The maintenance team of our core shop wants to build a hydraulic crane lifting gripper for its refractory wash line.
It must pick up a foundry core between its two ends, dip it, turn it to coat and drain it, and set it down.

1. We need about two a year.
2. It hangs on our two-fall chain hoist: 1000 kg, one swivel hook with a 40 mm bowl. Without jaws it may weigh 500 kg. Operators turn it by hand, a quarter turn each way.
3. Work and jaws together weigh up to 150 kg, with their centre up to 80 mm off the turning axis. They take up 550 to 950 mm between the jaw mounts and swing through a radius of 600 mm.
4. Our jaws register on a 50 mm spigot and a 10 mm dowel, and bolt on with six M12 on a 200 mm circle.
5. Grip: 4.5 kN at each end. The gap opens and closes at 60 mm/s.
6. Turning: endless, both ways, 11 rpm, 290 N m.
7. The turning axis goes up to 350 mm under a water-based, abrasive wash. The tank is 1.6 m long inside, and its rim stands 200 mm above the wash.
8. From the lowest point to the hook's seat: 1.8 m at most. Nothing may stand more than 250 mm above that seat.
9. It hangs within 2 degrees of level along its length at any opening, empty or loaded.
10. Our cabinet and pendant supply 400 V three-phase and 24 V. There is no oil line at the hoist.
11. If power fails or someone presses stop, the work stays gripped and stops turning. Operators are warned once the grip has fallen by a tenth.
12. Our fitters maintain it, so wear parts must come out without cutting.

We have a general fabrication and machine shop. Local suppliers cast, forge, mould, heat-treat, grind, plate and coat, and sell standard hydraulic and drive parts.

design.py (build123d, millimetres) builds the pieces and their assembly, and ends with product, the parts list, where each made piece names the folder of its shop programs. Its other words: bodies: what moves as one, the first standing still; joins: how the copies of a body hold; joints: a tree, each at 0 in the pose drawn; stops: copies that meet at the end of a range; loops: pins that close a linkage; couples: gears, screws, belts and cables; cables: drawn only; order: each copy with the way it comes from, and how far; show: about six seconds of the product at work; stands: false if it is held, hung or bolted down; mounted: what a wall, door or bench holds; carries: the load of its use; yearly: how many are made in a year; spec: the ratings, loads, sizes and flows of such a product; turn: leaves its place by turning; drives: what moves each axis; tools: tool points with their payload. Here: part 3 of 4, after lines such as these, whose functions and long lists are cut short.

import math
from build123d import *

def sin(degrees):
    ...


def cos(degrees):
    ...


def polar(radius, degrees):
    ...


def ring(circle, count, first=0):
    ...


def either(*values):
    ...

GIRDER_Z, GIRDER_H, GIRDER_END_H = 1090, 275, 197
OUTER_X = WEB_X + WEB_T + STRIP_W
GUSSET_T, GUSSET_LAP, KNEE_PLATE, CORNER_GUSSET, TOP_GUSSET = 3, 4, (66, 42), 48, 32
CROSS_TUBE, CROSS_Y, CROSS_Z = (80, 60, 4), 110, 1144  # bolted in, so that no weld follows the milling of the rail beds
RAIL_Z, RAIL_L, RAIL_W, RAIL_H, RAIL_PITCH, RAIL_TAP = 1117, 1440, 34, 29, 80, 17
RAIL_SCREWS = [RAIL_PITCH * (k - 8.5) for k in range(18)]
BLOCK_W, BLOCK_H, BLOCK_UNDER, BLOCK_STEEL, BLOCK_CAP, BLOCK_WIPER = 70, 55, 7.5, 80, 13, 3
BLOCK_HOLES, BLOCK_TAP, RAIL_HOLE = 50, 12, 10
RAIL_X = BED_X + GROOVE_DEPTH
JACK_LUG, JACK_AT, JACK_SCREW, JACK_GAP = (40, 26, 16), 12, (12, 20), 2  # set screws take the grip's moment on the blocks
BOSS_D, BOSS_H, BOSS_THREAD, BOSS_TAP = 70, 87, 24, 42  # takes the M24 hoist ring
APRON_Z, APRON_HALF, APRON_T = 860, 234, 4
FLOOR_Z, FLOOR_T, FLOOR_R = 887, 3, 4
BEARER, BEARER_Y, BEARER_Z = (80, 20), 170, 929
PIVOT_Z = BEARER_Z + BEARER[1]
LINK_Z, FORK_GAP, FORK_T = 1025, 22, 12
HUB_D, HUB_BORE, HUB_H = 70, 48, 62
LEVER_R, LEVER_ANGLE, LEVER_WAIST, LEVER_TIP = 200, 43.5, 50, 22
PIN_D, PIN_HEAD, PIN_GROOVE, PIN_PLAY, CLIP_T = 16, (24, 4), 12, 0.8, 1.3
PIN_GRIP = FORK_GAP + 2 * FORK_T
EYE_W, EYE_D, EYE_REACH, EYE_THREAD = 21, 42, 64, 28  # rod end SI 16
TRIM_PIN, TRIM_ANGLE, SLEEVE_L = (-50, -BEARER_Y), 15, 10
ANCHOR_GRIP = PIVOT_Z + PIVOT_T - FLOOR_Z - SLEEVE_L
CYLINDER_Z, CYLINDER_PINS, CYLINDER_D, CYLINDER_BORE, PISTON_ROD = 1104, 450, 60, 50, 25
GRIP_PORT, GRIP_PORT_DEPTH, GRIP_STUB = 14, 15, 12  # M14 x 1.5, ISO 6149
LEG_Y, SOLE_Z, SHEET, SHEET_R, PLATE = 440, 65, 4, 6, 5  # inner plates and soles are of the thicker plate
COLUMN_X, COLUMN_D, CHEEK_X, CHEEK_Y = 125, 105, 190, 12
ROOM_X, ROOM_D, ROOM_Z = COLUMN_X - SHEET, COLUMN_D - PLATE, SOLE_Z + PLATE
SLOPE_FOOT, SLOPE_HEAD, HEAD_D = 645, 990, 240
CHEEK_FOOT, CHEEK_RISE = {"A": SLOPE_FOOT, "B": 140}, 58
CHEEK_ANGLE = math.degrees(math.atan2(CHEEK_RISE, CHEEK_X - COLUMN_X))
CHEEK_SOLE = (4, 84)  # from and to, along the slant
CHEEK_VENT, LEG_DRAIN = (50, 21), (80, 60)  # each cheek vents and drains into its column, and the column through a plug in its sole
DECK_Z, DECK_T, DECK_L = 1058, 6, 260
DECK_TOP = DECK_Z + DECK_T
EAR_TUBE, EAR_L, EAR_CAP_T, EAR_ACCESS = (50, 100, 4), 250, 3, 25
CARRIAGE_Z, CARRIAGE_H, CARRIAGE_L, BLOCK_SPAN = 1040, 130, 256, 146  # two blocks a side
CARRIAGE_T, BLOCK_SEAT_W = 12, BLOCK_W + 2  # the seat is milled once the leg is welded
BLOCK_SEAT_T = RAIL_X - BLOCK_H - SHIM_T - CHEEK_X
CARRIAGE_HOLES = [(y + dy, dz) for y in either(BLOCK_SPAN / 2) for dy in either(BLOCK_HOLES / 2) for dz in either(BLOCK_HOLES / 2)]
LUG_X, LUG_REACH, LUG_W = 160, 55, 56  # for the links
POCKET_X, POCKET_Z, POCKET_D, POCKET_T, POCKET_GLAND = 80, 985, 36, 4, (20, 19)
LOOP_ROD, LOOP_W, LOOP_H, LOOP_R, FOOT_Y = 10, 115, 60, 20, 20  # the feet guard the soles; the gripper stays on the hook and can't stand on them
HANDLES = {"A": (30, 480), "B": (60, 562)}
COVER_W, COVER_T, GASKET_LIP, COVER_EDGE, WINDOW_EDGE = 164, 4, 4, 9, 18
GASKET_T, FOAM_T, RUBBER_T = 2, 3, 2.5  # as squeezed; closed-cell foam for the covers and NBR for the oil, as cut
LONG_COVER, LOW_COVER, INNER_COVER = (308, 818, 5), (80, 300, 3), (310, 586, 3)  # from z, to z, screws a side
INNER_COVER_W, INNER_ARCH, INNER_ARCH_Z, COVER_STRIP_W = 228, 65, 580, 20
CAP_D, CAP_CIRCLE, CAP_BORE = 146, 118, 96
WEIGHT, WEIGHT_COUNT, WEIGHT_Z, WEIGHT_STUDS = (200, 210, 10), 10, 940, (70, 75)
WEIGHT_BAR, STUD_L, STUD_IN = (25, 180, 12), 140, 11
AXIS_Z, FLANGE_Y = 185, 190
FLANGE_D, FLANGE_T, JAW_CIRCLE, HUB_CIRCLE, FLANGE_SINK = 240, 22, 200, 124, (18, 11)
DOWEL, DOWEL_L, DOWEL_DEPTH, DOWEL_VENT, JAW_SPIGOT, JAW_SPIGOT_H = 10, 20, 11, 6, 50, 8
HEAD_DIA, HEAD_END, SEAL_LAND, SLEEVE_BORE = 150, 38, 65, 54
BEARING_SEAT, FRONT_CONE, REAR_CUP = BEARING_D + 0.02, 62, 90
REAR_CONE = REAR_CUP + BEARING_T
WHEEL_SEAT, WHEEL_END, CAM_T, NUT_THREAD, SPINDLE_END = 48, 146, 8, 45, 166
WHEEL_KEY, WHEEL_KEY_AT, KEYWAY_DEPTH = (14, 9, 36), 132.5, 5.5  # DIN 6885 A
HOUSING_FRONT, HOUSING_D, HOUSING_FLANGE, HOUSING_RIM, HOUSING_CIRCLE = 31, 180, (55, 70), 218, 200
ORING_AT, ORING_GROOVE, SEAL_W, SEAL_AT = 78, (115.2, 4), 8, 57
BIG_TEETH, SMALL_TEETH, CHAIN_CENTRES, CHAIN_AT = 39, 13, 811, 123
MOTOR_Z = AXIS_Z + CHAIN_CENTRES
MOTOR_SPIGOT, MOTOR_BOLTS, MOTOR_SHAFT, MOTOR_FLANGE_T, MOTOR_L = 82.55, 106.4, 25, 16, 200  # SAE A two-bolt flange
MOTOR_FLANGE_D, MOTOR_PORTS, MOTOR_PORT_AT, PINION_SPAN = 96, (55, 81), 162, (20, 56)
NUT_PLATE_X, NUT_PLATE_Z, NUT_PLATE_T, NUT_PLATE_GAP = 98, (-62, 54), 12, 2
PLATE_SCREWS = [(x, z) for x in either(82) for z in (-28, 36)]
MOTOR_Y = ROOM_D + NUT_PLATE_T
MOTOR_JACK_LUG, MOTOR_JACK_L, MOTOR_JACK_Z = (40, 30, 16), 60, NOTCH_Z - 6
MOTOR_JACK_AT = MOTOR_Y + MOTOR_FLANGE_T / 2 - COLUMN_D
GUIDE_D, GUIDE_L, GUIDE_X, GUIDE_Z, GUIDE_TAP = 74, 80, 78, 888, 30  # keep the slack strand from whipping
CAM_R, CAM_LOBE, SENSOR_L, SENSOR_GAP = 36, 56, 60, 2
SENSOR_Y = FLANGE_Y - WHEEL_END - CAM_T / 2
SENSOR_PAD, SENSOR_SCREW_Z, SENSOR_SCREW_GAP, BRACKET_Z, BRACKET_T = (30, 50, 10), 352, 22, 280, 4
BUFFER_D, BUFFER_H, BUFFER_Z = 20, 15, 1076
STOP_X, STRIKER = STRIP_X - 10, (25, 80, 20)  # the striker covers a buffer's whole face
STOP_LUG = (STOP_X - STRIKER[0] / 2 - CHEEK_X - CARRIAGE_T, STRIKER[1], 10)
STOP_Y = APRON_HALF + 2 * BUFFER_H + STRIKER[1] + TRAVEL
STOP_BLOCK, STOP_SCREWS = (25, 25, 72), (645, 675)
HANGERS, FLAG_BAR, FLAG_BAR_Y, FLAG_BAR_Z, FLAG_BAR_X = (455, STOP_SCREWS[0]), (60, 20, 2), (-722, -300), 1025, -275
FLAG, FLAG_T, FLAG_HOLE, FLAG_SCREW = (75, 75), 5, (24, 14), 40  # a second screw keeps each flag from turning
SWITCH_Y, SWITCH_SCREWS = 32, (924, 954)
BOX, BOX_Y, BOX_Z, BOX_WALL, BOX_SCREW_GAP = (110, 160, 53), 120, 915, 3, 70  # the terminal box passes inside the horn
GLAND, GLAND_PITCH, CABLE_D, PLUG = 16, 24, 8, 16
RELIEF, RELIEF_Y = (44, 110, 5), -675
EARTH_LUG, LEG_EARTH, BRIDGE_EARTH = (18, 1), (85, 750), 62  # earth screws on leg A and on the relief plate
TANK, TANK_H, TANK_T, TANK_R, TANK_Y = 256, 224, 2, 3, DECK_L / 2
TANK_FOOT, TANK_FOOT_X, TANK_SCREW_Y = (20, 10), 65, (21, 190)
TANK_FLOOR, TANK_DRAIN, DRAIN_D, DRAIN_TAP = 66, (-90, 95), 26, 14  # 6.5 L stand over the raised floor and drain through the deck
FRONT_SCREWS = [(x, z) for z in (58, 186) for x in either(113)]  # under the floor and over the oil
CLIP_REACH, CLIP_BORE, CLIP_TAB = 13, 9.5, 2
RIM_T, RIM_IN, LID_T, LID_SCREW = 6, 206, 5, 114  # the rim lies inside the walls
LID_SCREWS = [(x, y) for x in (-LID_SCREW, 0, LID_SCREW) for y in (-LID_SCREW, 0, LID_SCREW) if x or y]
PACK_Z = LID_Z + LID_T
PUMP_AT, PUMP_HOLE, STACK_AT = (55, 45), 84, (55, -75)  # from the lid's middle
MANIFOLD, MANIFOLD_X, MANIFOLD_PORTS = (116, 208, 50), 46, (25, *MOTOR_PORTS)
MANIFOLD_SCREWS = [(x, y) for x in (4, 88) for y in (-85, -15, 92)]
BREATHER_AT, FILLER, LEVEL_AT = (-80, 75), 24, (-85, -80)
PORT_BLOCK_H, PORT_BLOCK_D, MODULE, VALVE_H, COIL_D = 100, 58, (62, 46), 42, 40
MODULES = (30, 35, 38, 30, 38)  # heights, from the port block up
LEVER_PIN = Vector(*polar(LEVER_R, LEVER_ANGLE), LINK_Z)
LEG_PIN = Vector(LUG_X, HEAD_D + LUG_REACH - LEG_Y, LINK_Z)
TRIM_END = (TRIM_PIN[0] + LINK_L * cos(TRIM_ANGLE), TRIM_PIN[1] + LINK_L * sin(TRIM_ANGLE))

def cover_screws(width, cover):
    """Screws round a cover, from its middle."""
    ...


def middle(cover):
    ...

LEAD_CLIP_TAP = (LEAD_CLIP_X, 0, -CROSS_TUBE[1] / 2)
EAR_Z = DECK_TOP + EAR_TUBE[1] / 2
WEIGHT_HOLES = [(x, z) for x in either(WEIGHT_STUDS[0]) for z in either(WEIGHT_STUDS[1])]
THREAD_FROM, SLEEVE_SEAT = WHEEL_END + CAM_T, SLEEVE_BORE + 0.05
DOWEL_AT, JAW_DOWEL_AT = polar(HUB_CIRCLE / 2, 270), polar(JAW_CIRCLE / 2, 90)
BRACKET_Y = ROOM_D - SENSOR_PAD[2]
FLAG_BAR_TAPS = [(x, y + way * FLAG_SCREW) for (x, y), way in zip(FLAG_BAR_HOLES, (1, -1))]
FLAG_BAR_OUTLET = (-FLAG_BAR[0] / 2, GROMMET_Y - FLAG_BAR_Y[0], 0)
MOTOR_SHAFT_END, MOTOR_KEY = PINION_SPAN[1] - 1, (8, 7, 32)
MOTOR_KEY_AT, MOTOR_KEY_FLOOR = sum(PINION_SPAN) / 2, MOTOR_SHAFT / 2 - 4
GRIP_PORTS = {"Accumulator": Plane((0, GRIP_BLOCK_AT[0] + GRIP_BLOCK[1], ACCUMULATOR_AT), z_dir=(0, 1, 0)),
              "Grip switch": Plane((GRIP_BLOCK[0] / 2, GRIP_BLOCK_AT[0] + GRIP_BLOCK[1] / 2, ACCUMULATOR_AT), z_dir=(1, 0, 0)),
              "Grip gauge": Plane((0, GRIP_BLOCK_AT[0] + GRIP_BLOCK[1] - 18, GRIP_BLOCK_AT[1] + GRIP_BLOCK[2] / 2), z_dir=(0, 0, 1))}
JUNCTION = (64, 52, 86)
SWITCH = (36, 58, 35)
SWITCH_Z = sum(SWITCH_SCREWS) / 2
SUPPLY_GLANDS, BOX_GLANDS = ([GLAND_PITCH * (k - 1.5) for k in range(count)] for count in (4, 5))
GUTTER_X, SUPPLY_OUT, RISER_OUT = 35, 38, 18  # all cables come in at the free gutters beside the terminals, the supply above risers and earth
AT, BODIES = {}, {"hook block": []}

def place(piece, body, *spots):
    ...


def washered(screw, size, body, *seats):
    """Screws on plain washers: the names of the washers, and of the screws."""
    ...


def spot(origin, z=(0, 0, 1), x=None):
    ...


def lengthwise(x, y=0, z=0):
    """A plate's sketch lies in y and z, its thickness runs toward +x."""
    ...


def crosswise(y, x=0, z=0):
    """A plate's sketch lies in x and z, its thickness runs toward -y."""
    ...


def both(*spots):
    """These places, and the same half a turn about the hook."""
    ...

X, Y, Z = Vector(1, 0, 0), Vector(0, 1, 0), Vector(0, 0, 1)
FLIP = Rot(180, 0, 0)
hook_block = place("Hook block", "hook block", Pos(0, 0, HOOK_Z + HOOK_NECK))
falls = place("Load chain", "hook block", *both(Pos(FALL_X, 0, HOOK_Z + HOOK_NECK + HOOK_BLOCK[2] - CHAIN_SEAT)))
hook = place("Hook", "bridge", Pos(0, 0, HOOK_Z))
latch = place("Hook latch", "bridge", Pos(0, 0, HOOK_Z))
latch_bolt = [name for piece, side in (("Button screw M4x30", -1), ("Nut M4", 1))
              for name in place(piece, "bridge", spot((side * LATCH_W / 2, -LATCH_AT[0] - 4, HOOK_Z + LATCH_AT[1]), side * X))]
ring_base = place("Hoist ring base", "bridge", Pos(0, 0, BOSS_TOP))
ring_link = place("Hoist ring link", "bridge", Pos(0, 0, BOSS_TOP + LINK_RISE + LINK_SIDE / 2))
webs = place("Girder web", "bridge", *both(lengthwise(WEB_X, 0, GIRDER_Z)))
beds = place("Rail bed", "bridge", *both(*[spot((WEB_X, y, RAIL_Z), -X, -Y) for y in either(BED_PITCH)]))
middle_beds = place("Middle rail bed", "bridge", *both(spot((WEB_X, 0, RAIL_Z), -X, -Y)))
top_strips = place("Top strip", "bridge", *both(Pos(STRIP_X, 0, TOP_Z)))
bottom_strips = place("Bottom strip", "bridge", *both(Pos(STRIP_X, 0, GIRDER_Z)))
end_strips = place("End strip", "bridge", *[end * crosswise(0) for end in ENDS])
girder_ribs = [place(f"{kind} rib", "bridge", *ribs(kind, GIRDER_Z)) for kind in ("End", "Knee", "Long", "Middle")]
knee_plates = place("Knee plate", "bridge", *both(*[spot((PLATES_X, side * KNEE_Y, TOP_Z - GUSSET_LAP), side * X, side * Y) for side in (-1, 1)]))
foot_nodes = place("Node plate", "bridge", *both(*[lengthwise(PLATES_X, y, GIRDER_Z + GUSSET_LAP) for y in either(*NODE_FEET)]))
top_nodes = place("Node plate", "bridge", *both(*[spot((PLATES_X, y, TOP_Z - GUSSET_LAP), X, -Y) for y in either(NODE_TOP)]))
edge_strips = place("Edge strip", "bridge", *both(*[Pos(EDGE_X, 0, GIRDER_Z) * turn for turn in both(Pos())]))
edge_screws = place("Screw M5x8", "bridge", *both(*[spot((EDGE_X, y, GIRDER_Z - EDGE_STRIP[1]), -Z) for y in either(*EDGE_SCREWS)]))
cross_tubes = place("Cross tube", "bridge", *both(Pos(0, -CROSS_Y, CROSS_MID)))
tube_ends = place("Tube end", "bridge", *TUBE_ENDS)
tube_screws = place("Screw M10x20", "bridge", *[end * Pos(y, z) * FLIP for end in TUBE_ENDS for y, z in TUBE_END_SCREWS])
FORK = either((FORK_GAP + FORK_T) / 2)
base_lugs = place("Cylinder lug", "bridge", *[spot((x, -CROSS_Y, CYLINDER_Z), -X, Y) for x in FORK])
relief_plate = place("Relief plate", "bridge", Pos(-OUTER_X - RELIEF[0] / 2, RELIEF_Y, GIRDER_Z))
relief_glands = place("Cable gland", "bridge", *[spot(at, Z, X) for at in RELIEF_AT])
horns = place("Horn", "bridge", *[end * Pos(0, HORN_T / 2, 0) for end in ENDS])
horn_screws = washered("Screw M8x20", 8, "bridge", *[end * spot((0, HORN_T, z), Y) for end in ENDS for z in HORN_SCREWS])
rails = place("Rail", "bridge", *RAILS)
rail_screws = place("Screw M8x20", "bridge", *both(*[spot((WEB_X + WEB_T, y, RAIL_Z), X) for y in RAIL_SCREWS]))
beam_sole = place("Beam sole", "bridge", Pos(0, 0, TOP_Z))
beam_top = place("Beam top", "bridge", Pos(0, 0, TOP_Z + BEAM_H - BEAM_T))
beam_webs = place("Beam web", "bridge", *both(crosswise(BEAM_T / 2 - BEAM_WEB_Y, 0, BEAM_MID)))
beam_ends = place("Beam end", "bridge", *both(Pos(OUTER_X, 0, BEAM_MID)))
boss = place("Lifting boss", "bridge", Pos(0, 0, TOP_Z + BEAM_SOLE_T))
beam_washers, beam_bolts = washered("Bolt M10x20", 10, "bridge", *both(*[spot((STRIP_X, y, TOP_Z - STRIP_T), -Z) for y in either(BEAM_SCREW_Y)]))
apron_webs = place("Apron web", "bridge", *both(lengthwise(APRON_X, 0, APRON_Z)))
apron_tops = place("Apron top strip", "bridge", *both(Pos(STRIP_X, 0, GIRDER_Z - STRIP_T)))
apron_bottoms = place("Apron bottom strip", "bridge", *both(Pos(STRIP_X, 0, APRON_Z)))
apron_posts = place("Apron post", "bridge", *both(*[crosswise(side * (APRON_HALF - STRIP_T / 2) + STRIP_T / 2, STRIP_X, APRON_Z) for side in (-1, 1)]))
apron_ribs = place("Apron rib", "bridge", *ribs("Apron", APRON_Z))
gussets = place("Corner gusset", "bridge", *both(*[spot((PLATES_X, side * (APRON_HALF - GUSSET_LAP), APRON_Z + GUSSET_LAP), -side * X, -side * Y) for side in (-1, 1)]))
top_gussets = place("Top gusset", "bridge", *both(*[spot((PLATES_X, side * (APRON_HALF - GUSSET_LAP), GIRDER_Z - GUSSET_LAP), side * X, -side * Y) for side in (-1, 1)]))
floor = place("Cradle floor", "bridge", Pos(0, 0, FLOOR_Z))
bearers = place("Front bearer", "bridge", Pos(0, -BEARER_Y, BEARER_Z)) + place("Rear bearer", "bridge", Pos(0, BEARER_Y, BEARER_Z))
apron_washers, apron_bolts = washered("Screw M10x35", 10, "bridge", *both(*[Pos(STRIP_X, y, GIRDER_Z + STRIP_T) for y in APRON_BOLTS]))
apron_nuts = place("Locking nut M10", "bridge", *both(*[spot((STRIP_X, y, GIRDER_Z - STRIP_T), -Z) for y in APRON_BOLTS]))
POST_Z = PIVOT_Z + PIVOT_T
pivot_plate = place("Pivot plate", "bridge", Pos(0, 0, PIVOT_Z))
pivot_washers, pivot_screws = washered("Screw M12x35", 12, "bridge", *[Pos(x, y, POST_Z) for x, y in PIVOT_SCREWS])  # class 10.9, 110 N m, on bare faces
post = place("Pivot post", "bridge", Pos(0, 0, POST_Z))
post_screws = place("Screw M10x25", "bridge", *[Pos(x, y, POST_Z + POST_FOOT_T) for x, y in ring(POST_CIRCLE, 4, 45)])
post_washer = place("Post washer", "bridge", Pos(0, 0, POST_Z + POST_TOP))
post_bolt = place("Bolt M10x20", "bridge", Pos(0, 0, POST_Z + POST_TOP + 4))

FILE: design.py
LEVER = Pos(0, 0, LINK_Z) * Rot(0, 0, LEVER_ANGLE)
lever_plates = place("Lever plate", "lever", *[LEVER * Pos(0, 0, z) for z in FORK])
lever_hub = place("Lever hub", "lever", LEVER * Pos(0, 0, -HUB_H / 2))
lever_nipple = place("Grease nipple", "lever", LEVER * spot((0, -HUB_D / 2, 0), -Y))
bushes = place("Lever bush", "lever", LEVER * Pos(0, 0, -HUB_H / 2), LEVER * FLIP * Pos(0, 0, -HUB_H / 2))


def pinned(body, head, grip=PIN_GRIP, piece="Pin"):
    return place(piece, body, head) + place("E-clip", body, head * Pos(0, 0, -grip - PIN_PLAY - 0.05 - CLIP_T))


def tie_rod(body, start, end):
    """A link: its rod, two lock nuts and two rod ends. The far end is left-handed, so that turning the rod sets the length."""
    eyes = [spot(start, Z, end - start), spot(end, Z, start - end)]
    return (place("Link rod", body, spot((start + end) / 2, end - start, Z)) + place("Thin nut M16", body, eyes[0] * lengthwise(EYE_REACH))
            + place("Left-hand nut", body, eyes[1] * lengthwise(EYE_REACH)) + place("Rod end", body, eyes[0]) + place("Left-hand rod end", body, eyes[1]))


def opposite(point):
    return Vector(-point.X, -point.Y, point.Z)


links = {"A": tie_rod("link A", LEVER_PIN, LEG_PIN), "B": tie_rod("link B", opposite(LEVER_PIN), opposite(LEG_PIN))}
lever_pins = [pinned("lever", at) for at in both(Pos(LEVER_PIN + Z * PIN_GRIP / 2))]
TRIM_Z = (FLOOR_Z + BEARER_Z) / 2
trim_rod = tie_rod("bridge", Vector(*TRIM_PIN, TRIM_Z), Vector(*TRIM_END, TRIM_Z))
anchor_pins = [pinned("bridge", Pos(*at, z), ANCHOR_GRIP, "Anchor pin") for at, z in ((TRIM_PIN, PIVOT_Z), (TRIM_END, POST_Z))]
anchor_sleeves = place("Anchor sleeve", "bridge", Pos(*TRIM_PIN, FLOOR_Z), Pos(*TRIM_PIN, BEARER_Z - SLEEVE_L), *[Pos(*TRIM_END, PIVOT_Z - k * SLEEVE_L) for k in (1, 2, 3)])

CYLINDER = spot((0, -CROSS_Y, CYLINDER_Z), Y, -X)
cylinder = place("Cylinder barrel", "bridge", CYLINDER) + place("Piston rod", "leg B", CYLINDER)
grip_keepers = [name for piece, port in GRIP_PORTS.items() for name in place(piece, "bridge", CYLINDER * port.location)]
cylinder_pins = [pinned(body, spot((PIN_GRIP / 2, y - CROSS_Y, CYLINDER_Z), X, way)) for body, y, way in (("bridge", 0, Z), ("leg B", CYLINDER_PINS, -Z))]

stop_blocks = place("Stop block", "bridge", *[Pos(STOP_X, side * STOP_Y, GIRDER_Z) * Rot(0, 0, 90 - 90 * side) for side in (-1, 1)])
stop_screws = washered("Screw M8x35", 8, "bridge", *[spot((STOP_X, y, GIRDER_Z - STOP_BLOCK[1]), -Z) for y in either(*STOP_SCREWS)])
inner_buffers = place("Buffer", "bridge", *[spot((STOP_X, side * APRON_HALF, BUFFER_Z), side * Y) for side in (-1, 1)])
outer_buffers = place("Buffer", "bridge", *[spot((STOP_X, side * STOP_Y, BUFFER_Z), -side * Y) for side in (-1, 1)])
flag_bar = place("Flag bar", "bridge", Pos(FLAG_BAR_X, FLAG_BAR_Y[0], FLAG_BAR_Z + FLAG_BAR[1] / 2))
hangers = place("Hanger sleeve", "bridge", *[Pos(-STOP_X, -y, FLAG_BAR_Z + FLAG_BAR[2]) for y in HANGERS])
flags = place("Flag", "bridge", *[spot((-STOP_X, -y, FLAG_BAR_Z - FLAG_T / 2), way, X) for y, way in zip(HANGERS, (Z, -Z))])
flag_screws = washered("Screw M8x80", 8, "bridge", *[spot((-STOP_X, -y, FLAG_BAR_Z - FLAG_T), -Z) for y in HANGERS])
flag_keepers = place("Screw M4x10", "bridge", *[spot((FLAG_BAR_X + x, FLAG_BAR_Y[0] + y, FLAG_BAR_Z - FLAG_T), -Z) for x, y in FLAG_BAR_TAPS])
LEAD_CLIP_SEAT, GROMMET_SEAT = AT["Cross tube"][1] * spot(LEAD_CLIP_TAP, -Z, -X), AT["Flag bar"][0] * spot(FLAG_BAR_OUTLET, -X)
lead_clip = place("Lead clip", "bridge", LEAD_CLIP_SEAT) + place("Screw M4x10", "bridge", LEAD_CLIP_SEAT * Pos(0, 0, CLIP_TAB))
grommet = place("Grommet", "bridge", GROMMET_SEAT)

LEGS = dict(zip("AB", both(Pos(0, -LEG_Y, 0))))
AXLES = {leg: at * crosswise(FLANGE_Y, 0, AXIS_Z) for leg, at in LEGS.items()}


def lay_out_leg(leg):
    """All that both legs have; the names of the copies."""
    at, axle, body, rotor, sides = LEGS[leg], AXLES[leg], f"leg {leg}", f"spindle {leg}", (-1, 1)
    front = 1 if leg == "A" else -1  # the side that the stops are on; the handle is on the other
    foot, mid_cheek, slant = CHEEK_FOOT[leg], (COLUMN_X + CHEEK_X - SHEET) / 2, sum(CHEEK_SOLE) / 2
    stop_y = LEG_Y - APRON_HALF - BUFFER_H - STRIKER[1] / 2

    def on(piece, *spots):
        return place(piece, body, *[at * s for s in spots])

    def on_axle(piece, carrier, *spots):
        return place(piece, carrier, *[axle * s for s in spots])

    n = {"column": on(f"Column {leg}", Pos()), "inner": on(f"Inner plate {leg}", crosswise(COLUMN_D)), "sole": on("Leg sole", Pos(0, 0, SOLE_Z)),
         "cheeks": on("Switch cheek" if leg == "A" else "Cheek plate B", lengthwise(-CHEEK_X)) + on(f"Cheek plate {leg}", lengthwise(CHEEK_X - SHEET)),
         "fronts": on(f"Cheek front {leg}", *[spot((s * COLUMN_X, CHEEK_Y + SHEET / 2, 0), -s * Y, s * X) for s in sides]),
         "walls": on("Cheek wall", lengthwise(-COLUMN_X), lengthwise(ROOM_X)),
         "backs": on("Cheek back", *[Pos(s * mid_cheek, 0, 0) for s in sides]),
         "soles": on("Cheek sole", *[spot((s * (COLUMN_X + slant * cos(CHEEK_ANGLE)), (CHEEK_Y + SHEET + ROOM_D) / 2, foot - CHEEK_RISE + slant * sin(CHEEK_ANGLE)),
                                          (-s * sin(CHEEK_ANGLE), 0, cos(CHEEK_ANGLE)), (s * cos(CHEEK_ANGLE), 0, sin(CHEEK_ANGLE))) for s in sides]),
         "deck": on(f"Deck {leg}", Pos(0, 0, DECK_Z)),
         "ears": on("Ear tube", *[Pos(s * (CHEEK_X - EAR_TUBE[0] / 2), DECK_L / 2, EAR_Z) for s in sides]),
         "caps": on("Ear cap", *[spot((s * (CHEEK_X - EAR_TUBE[0] / 2), (DECK_L + end * EAR_L) / 2, EAR_Z), end * Y, X) for s in sides for end in sides]),
         "carriages": on("Carriage plate", *[spot((s * CHEEK_X, DECK_L / 2, RAIL_Z), s * X, s * Y) for s in sides]),
         "lugs": on("Link lug", *[Pos(LUG_X, HEAD_D + LUG_REACH, LINK_Z + z) for z in FORK]),
         "stop": on("Stop lug", Pos(front * (CHEEK_X + CARRIAGE_T + STOP_LUG[0] / 2), stop_y, BUFFER_Z - 3)),
         "striker": on("Striker", Pos(front * STOP_X, stop_y, BUFFER_Z)), "plug": on("Drain plug", spot((*LEG_DRAIN, SOLE_Z), -Z)),
         "loops": on("Loop", spot((0, FOOT_Y, SOLE_Z), -Z, X), spot((-front * (COLUMN_X if leg == "A" else CHEEK_X), *HANDLES[leg]), -front * X, Z)),
         "seat": on_axle("Seat ring", body, Pos(0, 0, HOUSING_FLANGE[1]))}
    blocks = [spot((s * RAIL_X, DECK_L / 2 + y, RAIL_Z), -s * X, Z) for s in sides for y in either(BLOCK_SPAN / 2)]
    n["blocks"] = on("Ball block", *blocks)
    n["block caps"] = on("Block end cap", *[b * Pos(0, y, 0) for b in blocks for y in either((BLOCK_STEEL + BLOCK_CAP) / 2)])
    n["wipers"] = on("Block wiper", *[b * Pos(0, y, 0) for b in blocks for y in either((BLOCK_STEEL + BLOCK_WIPER) / 2 + BLOCK_CAP)])
    n["shims"] = on("Block shim", *[spot((s * (CHEEK_X + BLOCK_SEAT_T), DECK_L / 2, RAIL_Z), s * X, s * Y) for s in sides])
    jacks = [spot((s * (CHEEK_X + CARRIAGE_T), (DECK_L + up * BLOCK_SPAN) / 2, RAIL_Z + up * (BLOCK_W / 2 + JACK_GAP)), up * Z, -s * up * Y) for s in sides for up in sides]
    n["jack lugs"] = on("Jack lug", *jacks)  # under the outer block and over the inner one
    n["jack screws"] = on("Jack screw", *[jack * Pos(0, JACK_AT, JACK_SCREW[1] - JACK_GAP) for jack in jacks])
    n["block screws"] = on("Bolt M8x22", *[spot((s * CHEEK_X, DECK_L / 2 + y, RAIL_Z + z), -s * X) for s in sides for y, z in CARRIAGE_HOLES])
    n["pin"] = pinned(body, at * Pos(LUG_X, HEAD_D + LUG_REACH, LINK_Z + PIN_GRIP / 2) * Rot(0, 0, 180))
    for name, cover in (("Long", LONG_COVER), ("Low", LOW_COVER)):
        seat = crosswise(0, 0, middle(cover))
        n[name] = on(f"{name} gasket", seat), on(f"{name} cover", seat * Pos(0, 0, GASKET_T)), on("Cover screw", *[seat * Pos(x, y, GASKET_T + COVER_T) for x, y in cover_screws(COVER_W, cover)])
    seat = crosswise(-GASKET_T - COVER_T, 0, AXIS_Z)
    n["Cap"] = on("Cap gasket", seat), on("Bearing cap", seat * Pos(0, 0, GASKET_T)), on("Cover screw", *[seat * Pos(x, y, GASKET_T + COVER_T) for x, y in ring(CAP_CIRCLE, 4)])
    bearings = [Pos(0, 0, FRONT_CONE), Pos(0, 0, REAR_CONE) * FLIP]
    n.update({"housing": on_axle("Spindle housing", body, Pos()), "cups": on_axle("Bearing cup", body, *bearings), "cones": on_axle("Bearing cone", rotor, *bearings),
              "seals": on_axle("Lip seal", body, *[Pos(0, 0, SEAL_AT - k * SEAL_W) * FLIP for k in (0, 1)]), "o-ring": on_axle("O-ring", body, Pos(0, 0, ORING_AT)),
              "housing screws": on_axle("Screw M8x25", body, *[Pos(x, y, HOUSING_FLANGE[0]) * FLIP for x, y in ring(HOUSING_CIRCLE, 8, 22.5)]),
              "spindle": on_axle("Spindle", rotor, Pos()), "v-ring": on_axle("V-ring", rotor, Pos(0, 0, FLANGE_T)), "flange": on_axle("Flange", rotor, Pos()),
              "sleeve": on_axle("Seal sleeve", rotor, Pos(0, 0, HEAD_END)), "dowel": on_axle("Dowel", rotor, Pos(*DOWEL_AT, FLANGE_T - DOWEL_L / 2)),
              "jaw dowel": on_axle("Jaw dowel", rotor, Pos(*JAW_DOWEL_AT, -JAW_SPIGOT_H)),  # stands out as far as the spigot
              "flange screws": on_axle("Flange screw", rotor, *[Pos(x, y, FLANGE_SINK[1]) * FLIP for x, y in ring(HUB_CIRCLE, 6)]),
              "tab washer": on_axle("Tab washer", rotor, Pos(0, 0, WHEEL_END + CAM_T)), "lock nut": on_axle("Lock nut", rotor, Pos(0, 0, WHEEL_END + CAM_T + 1.25)),
              "nipple": on_axle("Grease nipple", rotor, Pos(0, 0, SPINDLE_END))})
    return n


A, B = lay_out_leg("A"), lay_out_leg("B")
LEG_A, AXLE_A = LEGS["A"], AXLES["A"]

ROD_PINS = [lengthwise(x, CYLINDER_PINS - CROSS_Y, CYLINDER_Z) for x in FORK]
rod_lugs = place("Rod lug", "leg B", *ROD_PINS)
WEIGHT_SEAT = LEGS["B"] * crosswise(-WEIGHT_BAR[2], 0, WEIGHT_Z)
weight_bars = place("Weight bar", "leg B", *[WEIGHT_SEAT * Pos(x, 0, -WEIGHT_BAR[2]) for x in either(WEIGHT_STUDS[0])])
weight_studs = place("Weight stud", "leg B", *[WEIGHT_SEAT * Pos(x, z, STUD_L - STUD_IN) for x, z in WEIGHT_HOLES])
weights = place("Counterweight", "leg B", *[WEIGHT_SEAT * Pos(0, 0, k * WEIGHT[2]) for k in range(WEIGHT_COUNT)])
weight_washers, weight_nuts = washered("Locking nut M10", 10, "leg B", *[WEIGHT_SEAT * Pos(x, z, WEIGHT_COUNT * WEIGHT[2]) for x, z in WEIGHT_HOLES])
spacer = place("Spindle spacer", "spindle B", AXLES["B"] * Pos(0, 0, REAR_CONE))
INNER_SEAT = LEGS["B"] * spot((0, COLUMN_D, middle(INNER_COVER)), Y, -X)
STRIP_AT = (INNER_COVER[1] - INNER_COVER[0]) / 2 - COVER_EDGE
inner_gasket = place("Inner gasket", "leg B", INNER_SEAT)
inner_cover = place("Inner cover", "leg B", INNER_SEAT * Pos(0, 0, GASKET_T))
cover_strip = place("Cover strip", "leg B", INNER_SEAT * Pos(0, STRIP_AT, GASKET_T + GUSSET_T))
inner_screws = [name for x, y in cover_screws(INNER_COVER_W, INNER_COVER) for on_strip in [y > STRIP_AT - 1]
                for name in place("Screw M4x16" if on_strip else "Screw M4x10", "leg B", INNER_SEAT * Pos(x, y, GASKET_T + GUSSET_T + COVER_T * on_strip))]

MOTOR = LEG_A * crosswise(MOTOR_Y, 0, MOTOR_Z)
pocket = place("Pocket", "leg A", LEG_A * Pos(0, 0, POCKET_Z))
pocket_gland = place("Cable gland", "leg A", LEG_A * Pos(*POCKET_GLAND, POCKET_Z))
motor_pad = place("Motor pad", "leg A", MOTOR * Pos(0, 0, NUT_PLATE_T))
motor = place("Orbital motor", "leg A", MOTOR) + place("Motor shaft", "motor shaft", MOTOR)
motor_valve = place("Counterbalance valve", "leg A", MOTOR)
nut_plate = place("Nut plate", "leg A", MOTOR)
plate_washers, plate_screws = washered("Screw M10x25", 10, "leg A", *[MOTOR * Pos(x, z) * FLIP for x, z in PLATE_SCREWS])
motor_washers, motor_screws = washered("Screw M12x30", 12, "leg A", *[MOTOR * Pos(x, 0, -MOTOR_FLANGE_T) * FLIP for x in either(MOTOR_BOLTS / 2)])
motor_jack_lug = place("Motor jack lug", "leg A", LEG_A * spot((0, COLUMN_D, MOTOR_Z + MOTOR_JACK_Z), -Z, -X))
motor_jack = place("Motor jack screw", "leg A", LEG_A * spot((0, COLUMN_D + MOTOR_JACK_AT, MOTOR_Z - MOTOR_FLANGE_D / 2 - MOTOR_JACK_L), -Z, -X))

pinion_key = place("Pinion key", "motor shaft", MOTOR * spot((0, MOTOR_KEY_FLOOR, MOTOR_KEY_AT), Y, Z))
pinion = place("Small sprocket", "motor shaft", AXLE_A * Pos(0, CHAIN_CENTRES, CHAIN_AT))
pinion_washer = place("Pinion washer", "motor shaft", MOTOR * Pos(0, 0, PINION_SPAN[1]))
pinion_screw = place("Button screw M8x20", "motor shaft", MOTOR * Pos(0, 0, PINION_SPAN[1] + 3))
wheel = place("Large sprocket", "spindle A", AXLE_A * Pos(0, 0, CHAIN_AT))
wheel_key = place("Wheel key", "spindle A", AXLE_A * spot((0, WHEEL_SEAT / 2 - KEYWAY_DEPTH, WHEEL_KEY_AT), Y, Z))
cam = place("Level cam", "spindle A", AXLE_A * Pos(0, 0, WHEEL_END))
chain = place("Roller chain", "leg A", AXLE_A * Pos(0, 0, CHAIN_AT))
guides = place("Chain guide", "leg A", *[LEG_A * spot((x, SHEET, GUIDE_Z), Y) for x in either(GUIDE_X)])
guide_screws = place("Button screw M8x30", "leg A", *[LEG_A * crosswise(0, x, GUIDE_Z) for x in either(GUIDE_X)])
sensor_pad = place("Sensor pad", "leg A", LEG_A * crosswise(ROOM_D, 0, SENSOR_SCREW_Z))
bracket = place("Sensor bracket", "leg A", LEG_A * Pos(0, BRACKET_Y, BRACKET_Z))
bracket_screws = place("Screw M5x12", "leg A", *[LEG_A * crosswise(BRACKET_Y - BRACKET_T, 0, SENSOR_SCREW_Z + z) for z in either(SENSOR_SCREW_GAP / 2)])
SENSOR_Z = AXIS_Z + CAM_LOBE + SENSOR_GAP
sensor = place("Level sensor", "leg A", LEG_A * Pos(0, SENSOR_Y, SENSOR_Z))
sensor_nut = place("Thin nut M12x1", "leg A", LEG_A * Pos(0, SENSOR_Y, BRACKET_Z + BRACKET_T))

SWITCH_SEAT, BOX_SEAT = (LEG_A * spot((-CHEEK_X, y, z), -X, -Y) for y, z in ((SWITCH_Y, SWITCH_Z), (BOX_Y, BOX_Z)))
switch = place("Limit switch", "leg A", SWITCH_SEAT) + place("Switch head", "leg A", SWITCH_SEAT * Pos(0, SWITCH[1] / 2, 0))
switch_screws = place("Screw M5x40", "leg A", *[SWITCH_SEAT * Pos(0, z - SWITCH_Z, SWITCH[2]) for z in SWITCH_SCREWS])
box = place("Terminal box", "leg A", BOX_SEAT) + place("Terminal strip", "leg A", BOX_SEAT * Pos(0, 0, BOX_WALL))
box_lid = place("Terminal box lid", "leg A", BOX_SEAT * Pos(0, 0, BOX[2]))
box_screws = place("Screw M5x8", "leg A", *[BOX_SEAT * Pos(x, 0, BOX_WALL) for x in either(BOX_SCREW_GAP / 2)])
SUPPLY_IN = [BOX_SEAT * spot((-BOX[0] / 2, y, SUPPLY_OUT), -X, Z) for y in BOX_GLANDS]
RISERS = [BOX_SEAT * spot((x, BOX[1] / 2, RISER_OUT), Y, Z) for x in either(GUTTER_X)]
EARTH_OUT = BOX_SEAT * spot((GUTTER_X, -BOX[1] / 2, RISER_OUT), -Y, Z)
box_glands = place("Elbow gland", "leg A", *SUPPLY_IN) + place("Cable gland", "leg A", *RISERS, EARTH_OUT)
EARTH_LUGS = {"leg A": LEG_A * spot((-CHEEK_X, *LEG_EARTH), -X, Z), "bridge": spot((-OUTER_X - RELIEF[0] / 2, RELIEF_Y + BRIDGE_EARTH, GIRDER_Z), -Z, Y)}
leg_earth, bridge_earth = (place("Earth lug", body, at) + place("Screw M5x6", body, at * Pos(0, 0, EARTH_LUG[1])) for body, at in EARTH_LUGS.items())

TANK_AT = LEG_A * Pos(0, TANK_Y, DECK_TOP)
LID_TOP = LEG_A * Pos(0, TANK_Y, PACK_Z)
PACK = LID_TOP * Pos(0, 0, GASKET_T)
tank_walls = place("Tank front", "leg A", TANK_AT) + place("Tank wall", "leg A", TANK_AT * Rot(0, 0, 180))
tank_feet = place("Tank foot", "leg A", *[LEG_A * Pos(0, y, DECK_TOP) for y in TANK_SCREW_Y])
tank_bottom = place("Tank bottom", "leg A", TANK_AT * Pos(0, 0, TANK_FLOOR))
drain_boss = place("Drain boss", "leg A", TANK_AT * Pos(*TANK_DRAIN, -DECK_T))
tank_plug = place("Drain plug", "leg A", TANK_AT * spot((*TANK_DRAIN, -DECK_T), -Z))
*FRONT_SEATS, CLIP_SEAT = [TANK_AT * crosswise(-TANK / 2, x, z) for x, z in FRONT_SCREWS]
cable_clip = place("Cable clip", "leg A", CLIP_SEAT)
front_screws = place("Screw M4x10", "leg A", *FRONT_SEATS, CLIP_SEAT * Pos(0, 0, CLIP_TAB))
tank_rim = place("Tank rim", "leg A", TANK_AT * Pos(0, 0, TANK_H - RIM_T))
tank_screws = place("Screw M8x16", "leg A", *[LEG_A * spot((x, y, DECK_Z), -Z) for x in either(TANK_FOOT_X) for y in TANK_SCREW_Y])
tank_gasket = place("Tank gasket", "leg A", TANK_AT * Pos(0, 0, TANK_H))
lid = place("Tank lid", "leg A", LID_TOP * Pos(0, 0, -LID_T))
pack_gasket = place("Pack gasket", "leg A", LID_TOP)
lid_screws = place("Screw M6x16", "leg A", *[LID_TOP * Pos(x, y) for x, y in LID_SCREWS])
manifold_screws = place("Screw M8x20", "leg A", *[LID_TOP * spot((x, y, -LID_T), -Z) for x, y in MANIFOLD_SCREWS])
breather = place("Breather", "leg A", LID_TOP * Pos(*BREATHER_AT))
oil_switch = place("Oil level switch", "leg A", LID_TOP * Pos(*LEVEL_AT))

STACK = PACK * Pos(*STACK_AT, MANIFOLD[2])
LEVELS = [PORT_BLOCK_H + sum(MODULES[:k]) for k in range(len(MODULES) + 1)]
VALVES = [STACK * Pos(0, 0, LEVELS[-1]), STACK * spot((-10, -PORT_BLOCK_D / 2, 28), -Y, X)]
PLUGS = [VALVES[0] * spot((50, -COIL_D / 2, 18), -Y, X), VALVES[0] * spot((-50, COIL_D / 2, 18), Y, -X),
         VALVES[1] * spot((46, 0, (VALVE_H + COIL_D) / 2), Z, X), VALVES[1] * spot((-56, COIL_D / 2, 21), Y, -X),
         STACK * spot((-MODULE[0] / 2, 0, LEVELS[-2] + MODULES[-1] / 2), -X, -Z)]
JUNCTION_AT = STACK * Pos(-MODULE[0] / 2 - 10 - JUNCTION[0] / 2, -24, 142)
FITTINGS = {"rod": STACK * Pos(MODULE[0] / 2, 14, 85), "base": STACK * Pos(MODULE[0] / 2, -14, 32)}
pack = (place("Pack manifold", "leg A", PACK * Pos(MANIFOLD_X, 0, 0)) + place("Pack pump", "leg A", PACK * Pos(*PUMP_AT))
        + place("Pack motor", "leg A", PACK * Pos(*PUMP_AT, MANIFOLD[2]))
        + place("Port block", "leg A", STACK) + place("Throttle valve", "leg A", *[STACK * Pos(0, 0, LEVELS[k]) for k in (0, 3)])
        + place("Port relief valve", "leg A", STACK * Pos(0, 0, LEVELS[1])) + place("Reducing valve", "leg A", STACK * Pos(0, 0, LEVELS[2]))
        + place("Pressure switch", "leg A", STACK * Pos(0, 0, LEVELS[4])) + place("Directional valve", "leg A", *VALVES) + place("Valve plug", "leg A", *PLUGS)
        + place("Junction box", "leg A", JUNCTION_AT) + place("Rod hose end", "leg A", FITTINGS["rod"]) + place("Base hose end", "leg A", FITTINGS["base"]))


def copies(piece, shape):
    return [at * shape for at in AT[piece]]


# Materials, finishes and bought units

S355, S235, C45, ALLOY = "structural steel S355", "mild steel S235", "steel C45", "alloy steel 42CrMo4"
BLUE, PALE, WHITE, YELLOW = "#173f8c paint", "#e4e0d6 paint", "#f0eee8 paint", "#f5b80c paint"
ZINC, NICKEL, STAINLESS, BARE, SEALANT = "zinc steel", "nickel", "stainless steel", "#756a6c steel", "#f4f2ec rubber"
BEARING = "tapered roller bearing 30210, 50 x 90 x 21.75"
GUIDE = "linear ball guide size 35: rail 1440 long, tapped from below, with four sealed high blocks"
ORBITAL = "hydraulic orbital motor 100 cm3, SAE A flange, with spring-applied brake and flanged double counterbalance valve"
RAM = "hydraulic clamping cylinder 50/25 x 280, 16 MPa, with 16 mm eyes and a block with pilot-operated check valve and thermal relief"
HOIST_RING = "hoist ring M24, 2 t"
HOOK = "hook block of the crane's two-fall 1000 kg chain hoist, with swivel hook and load chain"
LIMIT = "inductive limit switch 24 V, flush, 8 mm range, IP67"
TERMINALS = "terminal box IP66 with 18 rail terminals, 400 V 16 A"
POWER_PACK = "compact hydraulic power pack 400 V 0.75 kW, 3.8 L/min, 9 MPa, with its size 6 valve stack and 24 V solenoids"


def made(material, finish, *pieces):
    return {piece: {"folder": piece.lower().replace(" ", "_"), "material": material, "finish": finish} for piece in pieces}


def unit(name, finish, grams, threads=(), **more):
    return {"bought": name, "finish": finish, "grams": grams, **({"threads": threads} if threads else {}), **more}


def thread(male, d, pitch, start, end):
    return {"male": male, "d": d, "pitch": pitch, "from": list(start), "to": list(end)}


BOX_THREADS = ([thread(False, GLAND, 1.5, (-BOX[0] / 2, y, SUPPLY_OUT), (2 * BOX_WALL - BOX[0] / 2, y, SUPPLY_OUT)) for y in BOX_GLANDS]
               + [thread(False, GLAND, 1.5, (x, BOX[1] / 2, RISER_OUT), (x, BOX[1] / 2 - 2 * BOX_WALL, RISER_OUT)) for x in either(GUTTER_X)]
               + [thread(False, GLAND, 1.5, (GUTTER_X, -BOX[1] / 2, RISER_OUT), (GUTTER_X, 2 * BOX_WALL - BOX[1] / 2, RISER_OUT))])
STUB_THREAD = [thread(True, GRIP_PORT, 1.5, (0, 0, 0), (0, 0, -GRIP_STUB))]
PIECES = {
    **made(S355, BLUE, "Girder web", "Bottom strip", "End strip", "End rib", "Knee rib", "Long rib", "Middle rib", "Apron rib", "Cross tube",
           "Cylinder lug", "Beam sole", "Beam top", "Beam web", "Lifting boss", "Apron web", "Apron top strip", "Apron bottom strip", "Apron post",
           "Front bearer", "Rear bearer", "Pivot plate", "Lever plate", "Lever hub", "Ear tube", "Carriage plate", "Link lug", "Stop lug",
           "Motor pad", "Sensor pad", "Top strip", "Rail bed", "Middle rail bed", "Jack lug", "Loop", "Tube end", "Rod lug", "Striker", "Motor jack lug", "Weight bar"),
    **made(S235, BLUE, "Knee plate", "Relief plate", "Beam end", "Corner gusset", "Cradle floor", "Column A", "Column B",
           "Inner plate A", "Inner plate B", "Cheek plate A", "Cheek plate B", "Cheek front A", "Cheek front B", "Deck A", "Deck B", "Switch cheek",
           "Leg sole", "Cheek wall", "Cheek back", "Cheek sole", "Ear cap", "Pocket", "Long cover", "Low cover", "Inner cover", "Cover strip",
           "Bearing cap", "Node plate", "Top gusset", "Counterweight"),
    **made(S355, BARE, "Horn"),
    **made(C45, ZINC, "Pivot post", "Link rod"),
    **made(S355, ZINC, "Post washer", "Anchor sleeve", "Stop block", "Hanger sleeve", "Pinion washer", "Nut plate"),
    **made("phosphor bronze", "bronze", "Lever bush"),
    **made(ALLOY, ZINC, "Pin", "Anchor pin"),
    **made(S235, ZINC, "Flag bar", "Flag", "Level cam", "Sensor bracket", "Edge strip"),
    **made(S355, WHITE, "Seat ring"),
    **made("foam", SEALANT, "Long gasket", "Low gasket", "Inner gasket", "Cap gasket"),
    **made(ALLOY, NICKEL, "Spindle"),
    **made(S355, NICKEL, "Spindle housing"),
    **made("stainless steel 420", STAINLESS, "Seal sleeve"),
    **made("stainless steel 304", STAINLESS, "Flange", "Block shim"),
    **made(S355, "blackened steel", "Spindle spacer"),
    **made("acetal (POM)", "white plastic", "Chain guide"),
    **made(S235, PALE, "Tank wall", "Tank front", "Tank bottom", "Tank foot", "Tank rim", "Tank lid", "Drain boss"),
    **made("rubber NBR", "#9a5a3c rubber", "Tank gasket", "Pack gasket"),
    **{f"Screw {size}": {"bought": f"ISO4762 {size}", "finish": ZINC}
       for size in ("M5x6", "M5x8", "M5x12", "M5x40", "M6x16", "M8x16", "M8x20", "M8x35", "M8x80", "M10x20", "M10x25", "M10x35", "M12x30", "M12x35")},
    **{piece: {"bought": standard, "finish": ZINC} for piece, standard in (
        ("Weight stud", "ROD M10x140"), ("Button screw M4x30", "ISO7380 M4x30"), ("Nut M4", "ISO4032 M4"),
        ("Button screw M8x20", "ISO7380 M8x20"), ("Button screw M8x30", "ISO7380 M8x30"),
        ("Bolt M8x22", "ISO4017 M8x22"), ("Bolt M10x20", "ISO4017 M10x20"), ("Locking nut M10", "ISO7040 M10"), ("Thin nut M16", "ISO4035 M16"),
        ("Thin nut M12x1", "ISO4035 M12x1"), ("Washer M8", "ISO7089 M8"), ("Washer M10", "ISO7089 M10"), ("Washer M12", "ISO7089 M12"))},
    **{piece: {"bought": standard, "finish": STAINLESS, "material": "stainless steel 316"} for piece, standard in (  # A4-80: these go under the wash
        ("Flange screw", "ISO4762 M10x25"), ("Screw M8x25", "ISO4762 M8x25"), ("Screw M4x10", "ISO7380 M4x10"), ("Screw M4x16", "ISO7380 M4x16"))},
    "Jack screw": {"bought": "ISO4026 M12x20"},
    "Motor jack screw": {"bought": "ISO4026 M12x60"},
    "Drain plug": unit("stainless screw plug M16 x 1.5 with captive FKM seal", STAINLESS, 24, [thread(True, PLUG, 1.5, (0, 0, 0), (0, 0, -10))], material="stainless steel 316"),
    "Cable clip": unit("nylon P-clip for a 9.5 mm cable", "white plastic", 1, material="PA6"),
    "Lead clip": unit("nylon P-clip for a 6 mm cable", "white plastic", 1, material="PA6"),
    "Grommet": unit("rubber grommet for a 10 mm hole in a 2 mm wall, gripping a 6 mm cable", "black rubber", 1, material="rubber CR"),
    "Earth lug": unit("crimp ring terminal M5, 4 to 6 mm2", "tin", 2, material="copper"),
    "Cover screw": {"bought": "ISO10642 M4x12", "finish": BLUE, "material": "stainless steel 316"},
    "E-clip": {"bought": "DIN6799 12"},
    "Cable gland": {"bought": "GLAND M16"},
    "Elbow gland": unit("swivel elbow cable gland M16 x 1.5, 90 degrees, for 5 to 10 mm, IP68", "grey plastic", 14, [thread(True, GLAND, 1.5, (0, 0, 0), (0, 0, -8))], material="PA6"),
    "O-ring": {"bought": "ORING 114x3"},
    "Dowel": {"bought": "ISO2338 10x20"},
    "Jaw dowel": {"bought": "ISO2338 10x20", "finish": STAINLESS, "material": "stainless steel 316"},
    "Wheel key": unit("parallel key DIN 6885 A 14 x 9 x 36", "steel", 33),
    "Pinion key": unit("parallel key DIN 6885 A 8 x 7 x 32", "steel", 13),
    "Bearing cone": unit(BEARING, "steel", 360),
    "Bearing cup": unit(BEARING, "steel", 170),
    "Lip seal": unit("radial shaft seal 65 x 90 x 8, FKM, stainless spring", "brown rubber", 35, material="rubber FKM"),
    "V-ring": unit("V-ring seal for a 150 shaft, FKM", "black rubber", 30, material="rubber FKM"),
    "Lock nut": unit("bearing lock nut KM9, M45 x 1.5", "steel", 120, [thread(False, NUT_THREAD, 1.5, (0, 0, 0), (0, 0, 10))]),
    "Tab washer": unit("tab washer MB9", "steel", 15),
    "Grease nipple": unit("grease nipple DIN 71412 A, M10 x 1", ZINC, 8, [thread(True, 10, 1, (0, 0, 0), (0, 0, -6))]),
    "Rod end": unit("rod end SI 16, ISO 12240-4, M16", ZINC, 230, [thread(False, 16, 2, (EYE_REACH, 0, 0), (EYE_REACH - EYE_THREAD, 0, 0))]),
    "Left-hand rod end": unit("rod end SIL 16, ISO 12240-4, M16 left-hand", ZINC, 230, [{**thread(False, 16, 2, (EYE_REACH, 0, 0), (EYE_REACH - EYE_THREAD, 0, 0)), "left": True}]),
    "Left-hand nut": unit("thin nut ISO 4035, M16 left-hand", ZINC, 20, [{**thread(False, 16, 2, (0, 0, 0), (0, 0, 8)), "left": True}]),
    "Buffer": unit("polyurethane stop buffer 20 x 15 with an M6 stud", "black rubber", 10, [thread(True, 6, 1, (0, 0, 0), (0, 0, -10))], material="rubber"),
    "Rail": unit(GUIDE, "steel", 9000, [thread(False, 8, 1.25, (0, y, 0), (0, y, RAIL_TAP)) for y in RAIL_SCREWS]),
    "Ball block": unit(GUIDE, "steel", 1350, [thread(False, 8, 1.25, (x, y, BLOCK_H), (x, y, BLOCK_H - BLOCK_TAP)) for x in either(BLOCK_HOLES / 2) for y in either(BLOCK_HOLES / 2)]),
    "Block end cap": unit(GUIDE, "black plastic", 35),
    "Block wiper": unit(GUIDE, "#38b0e0 plastic", 5),
    "Large sprocket": unit("duplex sprocket 08B-2, 39 teeth, hardened, bore 48 with keyway", "blackened steel", 2900),
    "Small sprocket": unit("duplex sprocket 08B-2, 13 teeth, hardened, bore 25 with keyway", "blackened steel", 290),
    "Roller chain": unit("duplex roller chain ISO 08B-2, 154 links", "steel", 2650),
    "Orbital motor": unit(ORBITAL, "black paint", 7400),
    "Motor shaft": unit(ORBITAL, "steel", 600, [thread(False, 8, 1.25, (0, 0, MOTOR_SHAFT_END), (0, 0, MOTOR_SHAFT_END - 18))]),
    "Counterbalance valve": unit(ORBITAL, "aluminium", 900),
    "Cylinder barrel": unit(RAM, "black paint", 4700, [thread(False, GRIP_PORT, 1.5, port.origin, port.offset(-GRIP_PORT_DEPTH).origin) for port in GRIP_PORTS.values()]),
    "Accumulator": unit("diaphragm accumulator 0.16 L, 25 MPa, M14 x 1.5", "black paint", 900, STUB_THREAD),
    "Grip switch": unit("pressure switch 24 V, 1 to 10 MPa, M14 x 1.5, with plug", STAINLESS, 120, STUB_THREAD),
    "Grip gauge": unit("pressure gauge 40 mm, 10 MPa, M14 x 1.5 at its back", STAINLESS, 90, STUB_THREAD),
    "Piston rod": unit(RAM, "chrome", 2100),
    "Hoist ring base": unit(HOIST_RING, ZINC, 650, [thread(True, BOSS_THREAD, 3, (0, 0, 0), (0, 0, -36))]),
    "Hoist ring link": unit(HOIST_RING, "#d8323c paint", 250, material=ALLOY),
    "Hook": unit(HOOK, YELLOW, 1100, material=ALLOY),
    "Hook latch": unit("spring safety latch kit for a 1 t hook", YELLOW, 35),
    "Hook block": unit(HOOK, YELLOW, 3200),
    "Load chain": unit(HOOK, ZINC, 540),
    "Level sensor": unit("inductive proximity switch M12 x 1, flush, 4 mm range, 24 V, IP68, with plug", "brass", 35, [thread(True, 12, 1, (0, 0, 0), (0, 0, SENSOR_L))]),
    "Limit switch": unit(LIMIT, "black plastic", 130),
    "Switch head": unit(LIMIT, "#f2b60f plastic", 70),
    "Terminal box": unit(TERMINALS, "grey plastic", 290, BOX_THREADS),
    "Terminal strip": unit(TERMINALS, "#c9c2a6 plastic", 170),
    "Terminal box lid": unit(TERMINALS, "grey plastic", 85),
    "Breather": unit("filler breather M24 x 1.5 with dipstick", "black plastic", 45, [thread(True, FILLER, 1.5, (0, 0, 0), (0, 0, -10))]),
    "Oil level switch": unit("oil level float switch 24 V, M16 x 1.5", "white plastic", 60, [thread(True, GLAND, 1.5, (0, 0, 0), (0, 0, -8))]),
    "Pack manifold": unit(POWER_PACK, "aluminium", 3200, [thread(False, 8, 1.25, (x - MANIFOLD_X, y, 0), (x - MANIFOLD_X, y, 16)) for x, y in MANIFOLD_SCREWS]),
    "Pack pump": unit(POWER_PACK, "aluminium", 1100),
    "Pack motor": unit(POWER_PACK, WHITE, 9500),
    "Port block": unit(POWER_PACK, "aluminium", 900),
    "Throttle valve": unit(POWER_PACK, "#b8324a paint", 600),
    "Port relief valve": unit(POWER_PACK, "aluminium", 700),
    "Reducing valve": unit(POWER_PACK, "#5c5058 paint", 850),
    "Pressure switch": unit(POWER_PACK, "#c9bfa4 paint", 800),
    "Directional valve": unit(POWER_PACK, "#3b3438 paint", 1500),
    "Valve plug": unit(POWER_PACK, "white plastic", 25),
    "Junction box": unit(POWER_PACK, "white plastic", 200),
    "Rod hose end": unit(POWER_PACK, "brass", 220),
    "Base hose end": unit(POWER_PACK, "brass", 300),
}

PIECES["Spindle"]["threads"] = [thread(True, NUT_THREAD, 1.5, (0, 0, THREAD_FROM), (0, 0, SPINDLE_END))]
PIECES["Sensor bracket"]["threads"] = [thread(False, 12, 1, (0, SENSOR_Y - BRACKET_Y, 0), (0, SENSOR_Y - BRACKET_Y, BRACKET_T))]


# Joins: MAG fillet welds, tight all round on the legs and the tank, and press fits.
# Screws are set with thread locker, of the sealing kind where their holes go through a leg, a spindle's head or the tank's rim.
# Faces that carry by friction (rails, blocks, cross tubes, aprons, pivot plate, motor) and the earth screws' seats are kept bare of paint.
# The spindle housings and the flanges are bedded in sealant, and so is the motor's plate each time that the chain is set.

def joined(how, firsts, seconds):
    return [[a, b, how] for a in firsts for b in seconds]


def half(names, side):
    """The copies on the first or the second girder, apron or side of a leg."""
    return names[side * len(names) // 2:(side + 1) * len(names) // 2]


def leg_joins(n):
    joins = joined("weld", n["column"], n["inner"] + n["sole"] + n["fronts"] + n["walls"] + n["deck"]) + joined("weld", n["inner"], n["seat"] + n["sole"] + n["soles"] + n["walls"] + n["deck"])
    joins += joined("weld", n["sole"], n["loops"][:1]) + joined("weld", n["column"] if n is A else n["cheeks"][1:], n["loops"][1:]) + joined("weld", n["backs"][1:], n["lugs"])
    joins += joined("weld", half(n["carriages"], n is A) + n["striker"], n["stop"])
    for side in (0, 1):
        joins += joined("weld", half(n["cheeks"], side), half(n["fronts"], side) + half(n["backs"], side) + half(n["carriages"], side) + n["deck"])
        joins += joined("weld", half(n["carriages"], side), half(n["jack lugs"], side))
        joins += joined("weld", half(n["walls"], side), half(n["backs"], side) + n["deck"])
        joins += joined("weld", half(n["ears"], side), half(n["caps"], side) + half(n["carriages"], side) + n["deck"]) + joined("weld", half(n["fronts"], side), half(n["soles"], side))
    # The O-ring and the V-ring hold by their own stretch, and the lock nut can push the rear cone along its k6 seat
    return joins + joined("press", n["housing"], n["cups"] + n["seals"] + n["o-ring"]) + joined("press", n["spindle"], n["sleeve"] + n["cones"] + n["dowel"] + n["v-ring"]) + joined("press", n["flange"], n["jaw dowel"])


JOINS = (leg_joins(A) + leg_joins(B) + joined("weld", B["column"], weight_bars) + joined("weld", cross_tubes[:1], base_lugs) + joined("weld", bottom_strips[1:], relief_plate)
         + joined("weld", beam_sole + beam_top, beam_webs + beam_ends + boss) + joined("weld", apron_webs, floor + bearers)
         + joined("weld", lever_hub, lever_plates) + joined("press", lever_hub, bushes) + joined("weld", B["deck"], rod_lugs)
         + joined("weld", A["column"], pocket) + joined("weld", A["deck"], motor_pad + pocket) + joined("weld", A["inner"], motor_pad + motor_jack_lug + sensor_pad)
         + joined("weld", tank_walls[:1], tank_walls[1:]) + joined("weld", tank_walls, tank_bottom + tank_rim) + joined("weld", tank_bottom, drain_boss)
         + joined("snap", flag_bar, grommet)
         + joined("linked", hook, ring_link))
for k in (0, 1):
    JOINS += joined("weld", half(webs, k), [n for names in (beds, middle_beds, top_strips, bottom_strips, end_strips, *girder_ribs) for n in half(names, k)])
    JOINS += joined("weld", half(cross_tubes, k), half(tube_ends, k)) + joined("weld", half(tank_walls, k), half(tank_feet, k))
    JOINS += joined("weld", half(top_strips, k), half(knee_plates, k) + half(top_nodes, k)) + joined("weld", half(end_strips, k), half(top_strips, k) + half(bottom_strips, k))
    JOINS += joined("weld", half(apron_webs, k), [n for names in (apron_tops, apron_bottoms, apron_posts, apron_ribs) for n in half(names, k)])
    JOINS += joined("weld", half(bottom_strips, k), [n for names in (*girder_ribs, foot_nodes) for n in half(names, k)])
    JOINS += joined("weld", half(top_strips, k), [n for names in girder_ribs[2:] for n in half(names, k)])
    JOINS += joined("weld", half(apron_bottoms, k), half(gussets, k) + half(apron_ribs, k) + half(apron_posts, k))
    JOINS += joined("weld", half(apron_tops, k), half(apron_posts, k) + half(top_gussets, k))


# Order of assembly

def put(names, *moves):
    """One step; the moves lead from the copies' place outward."""
    if len(moves) == 1:
        return [{"put": names, "from": list(moves[0].normalized()), "travel": moves[0].length}]
    return [{"put": names, **({"path": [list(move) for move in moves]} if moves else {})}]


def each(names, *moves):
    return [step for name in names for step in put([name], *moves)]


def group(name, steps):
    return [{"group": name, "steps": steps}]


def toward(name):
    """The way that a copy's own z points: out of its hole, for a screw."""
    piece, _, number = name.rpartition("-")
    return Plane(AT[piece][int(number) - 1]).z_dir


def drive(names, length=80, *then):
    """Screws, nuts and pins go in along their own axis; those that point alike share a step."""
    ways = {}
    for name in names:
        ways.setdefault(tuple(round(v, 3) for v in toward(name)), []).append(name)
    return [step for way, alike in ways.items() for step in put(alike, Vector(way) * length, *then)]


def girder_steps(k, out):
    steps = put(half(webs, k)) + put(half(beds, k) + half(middle_beds, k), out * -80)
    for names in (bottom_strips, end_strips, top_strips, *girder_ribs, knee_plates, foot_nodes, top_nodes):
        steps += put(half(names, k), out * 80)
    return group(f"girder {k + 1}", steps + (put(relief_plate, out * 80) if k else []))


def apron_steps(k, out):
    steps = put(half(apron_webs, k))
    for names in (apron_bottoms, apron_posts, apron_tops, apron_ribs, gussets, top_gussets):
        steps += put(half(names, k), out * 80)
    return group(f"apron {k + 1}", steps)


def cross_tube_steps(k):
    return group(f"cross tube {k + 1}", put(half(cross_tubes, k)) + drive(half(tube_ends, k)) + ([] if k else put(base_lugs, Z * -150)))


def rod_steps(name, rod):
    way = toward(rod[0])
    return group(name, put(rod[:1]) + put(rod[1:2], way * -80) + put(rod[2:3], way * 80) + put(rod[3:4], way * -80) + put(rod[4:], way * 80))


def leg_steps(leg, n):
    inward, right = (Y, X) if leg == "A" else (-Y, -X)
    inner = put(n["inner"]) + put(n["seat"], inward * 60) + (put(motor_jack_lug, inward * 60) + each(motor_pad + sensor_pad, inward * -60) if leg == "A" else [])
    welding = put(n["column"]) + (put(pocket, inward * 300) if leg == "A" else []) + put([f"@inner plate {leg}"], inward * 200) + put(n["sole"], Z * -60)
    for k, out in enumerate((right * -1, right)):
        welding += each([name for part in ("walls", "fronts", "backs", "soles", "cheeks") for name in half(n[part], k)], out * 120)
    welding += put(n["deck"], Z * 60) + put(n["ears"], Z * 60) + drive(n["caps"]) + drive(n["carriages"]) + put(n["lugs"], inward * 120)
    welding += put(half(n["jack lugs"], 0), right * -80) + put(half(n["jack lugs"], 1), right * 80)
    welding += each(n["stop"] + n["striker"], X * 80) + drive(n["loops"]) + (put(rod_lugs, Z * 150) + drive(weight_bars) if leg == "B" else [])
    bearing = [[cup, cone] for cup, cone in zip(n["cups"], n["cones"])]
    cartridge = (put(n["housing"]) + put(bearing[0], inward * 90) + each(n["seals"], inward * 90) + put([f"@spindle {leg}"], inward * 200)
                 + put(bearing[1], inward * -120) + put(n["o-ring"], inward * -120) + (put(wheel_key, Z * 150) if leg == "A" else []))
    swing = {"at": [-70, 110 - LEG_Y, AXIS_Z], "axis": [0, 0, 1], "angle": -30}  # the large sprocket goes in aslant through the low window
    fitting = drive(n["plug"]) + ([{**put(wheel, Y * -10, Vector(*polar(250, swing["angle"])))[0], "turn": swing}] if leg == "A" else [])
    fitting += put([f"@cartridge {leg}"], inward * 300) + drive(n["housing screws"], 100)
    fitting += each((cam if leg == "A" else spacer) + n["tab washer"] + n["lock nut"] + n["nipple"], inward * -120)
    if leg == "A":
        fitting += put(["@motor"], Y * 250) + drive(plate_washers, 45, Z * -200) + drive(plate_screws, 45, Z * -200) + drive(motor_jack)
        fitting += put(guides[:1], Z * -170, X * GUIDE_X, Y * -150) + put(guides[1:], Z * -170, X * -GUIDE_X, Y * -150) + drive(guide_screws)
        fitting += [{"put": chain, "in_place": "threaded"}] + put(bracket, Z * 60, Y * -150) + drive(bracket_screws, 150)
        fitting += put(sensor, Z * 100, Y * -100) + put(sensor_nut, Z * 60, Y * -100) + put(pocket_gland, Z * 15, Y * -80)
        fitting += put(switch, X * -60) + drive(switch_screws) + put(box, X * -60) + drive(box_screws, 120) + drive(box_glands, 12, X * -100) + put(box_lid, X * -60)
        fitting += each(leg_earth, X * -60)
    else:
        fitting += each(inner_gasket + inner_cover + cover_strip, inward * 200) + drive(inner_screws, 200)
    for gasket, cover, screws in (n["Long"], n["Low"], n["Cap"]):
        fitting += each(gasket + cover, inward * -60) + drive(screws)
    fitting += put([f"@flange {leg}"], inward * 200) + drive(n["flange screws"], 200)
    return (group(f"inner plate {leg}", inner) + group(f"spindle {leg}", put(n["spindle"]) + put(n["sleeve"], inward * -200) + put(n["dowel"], inward * 80) + put(n["v-ring"], inward * -200))
            + group(f"cartridge {leg}", cartridge) + group(f"flange {leg}", put(n["flange"]) + put(n["jaw dowel"], inward * 80))
            + group(f"leg {leg}", welding + fitting))


def guide(k):
    """A rail with its four blocks, as it is sold."""
    return half(rails, k) + [name for n, side in ((A, 1 - k), (B, k)) for part in ("blocks", "block caps", "wipers") for name in half(n[part], side)]


ORDER = (
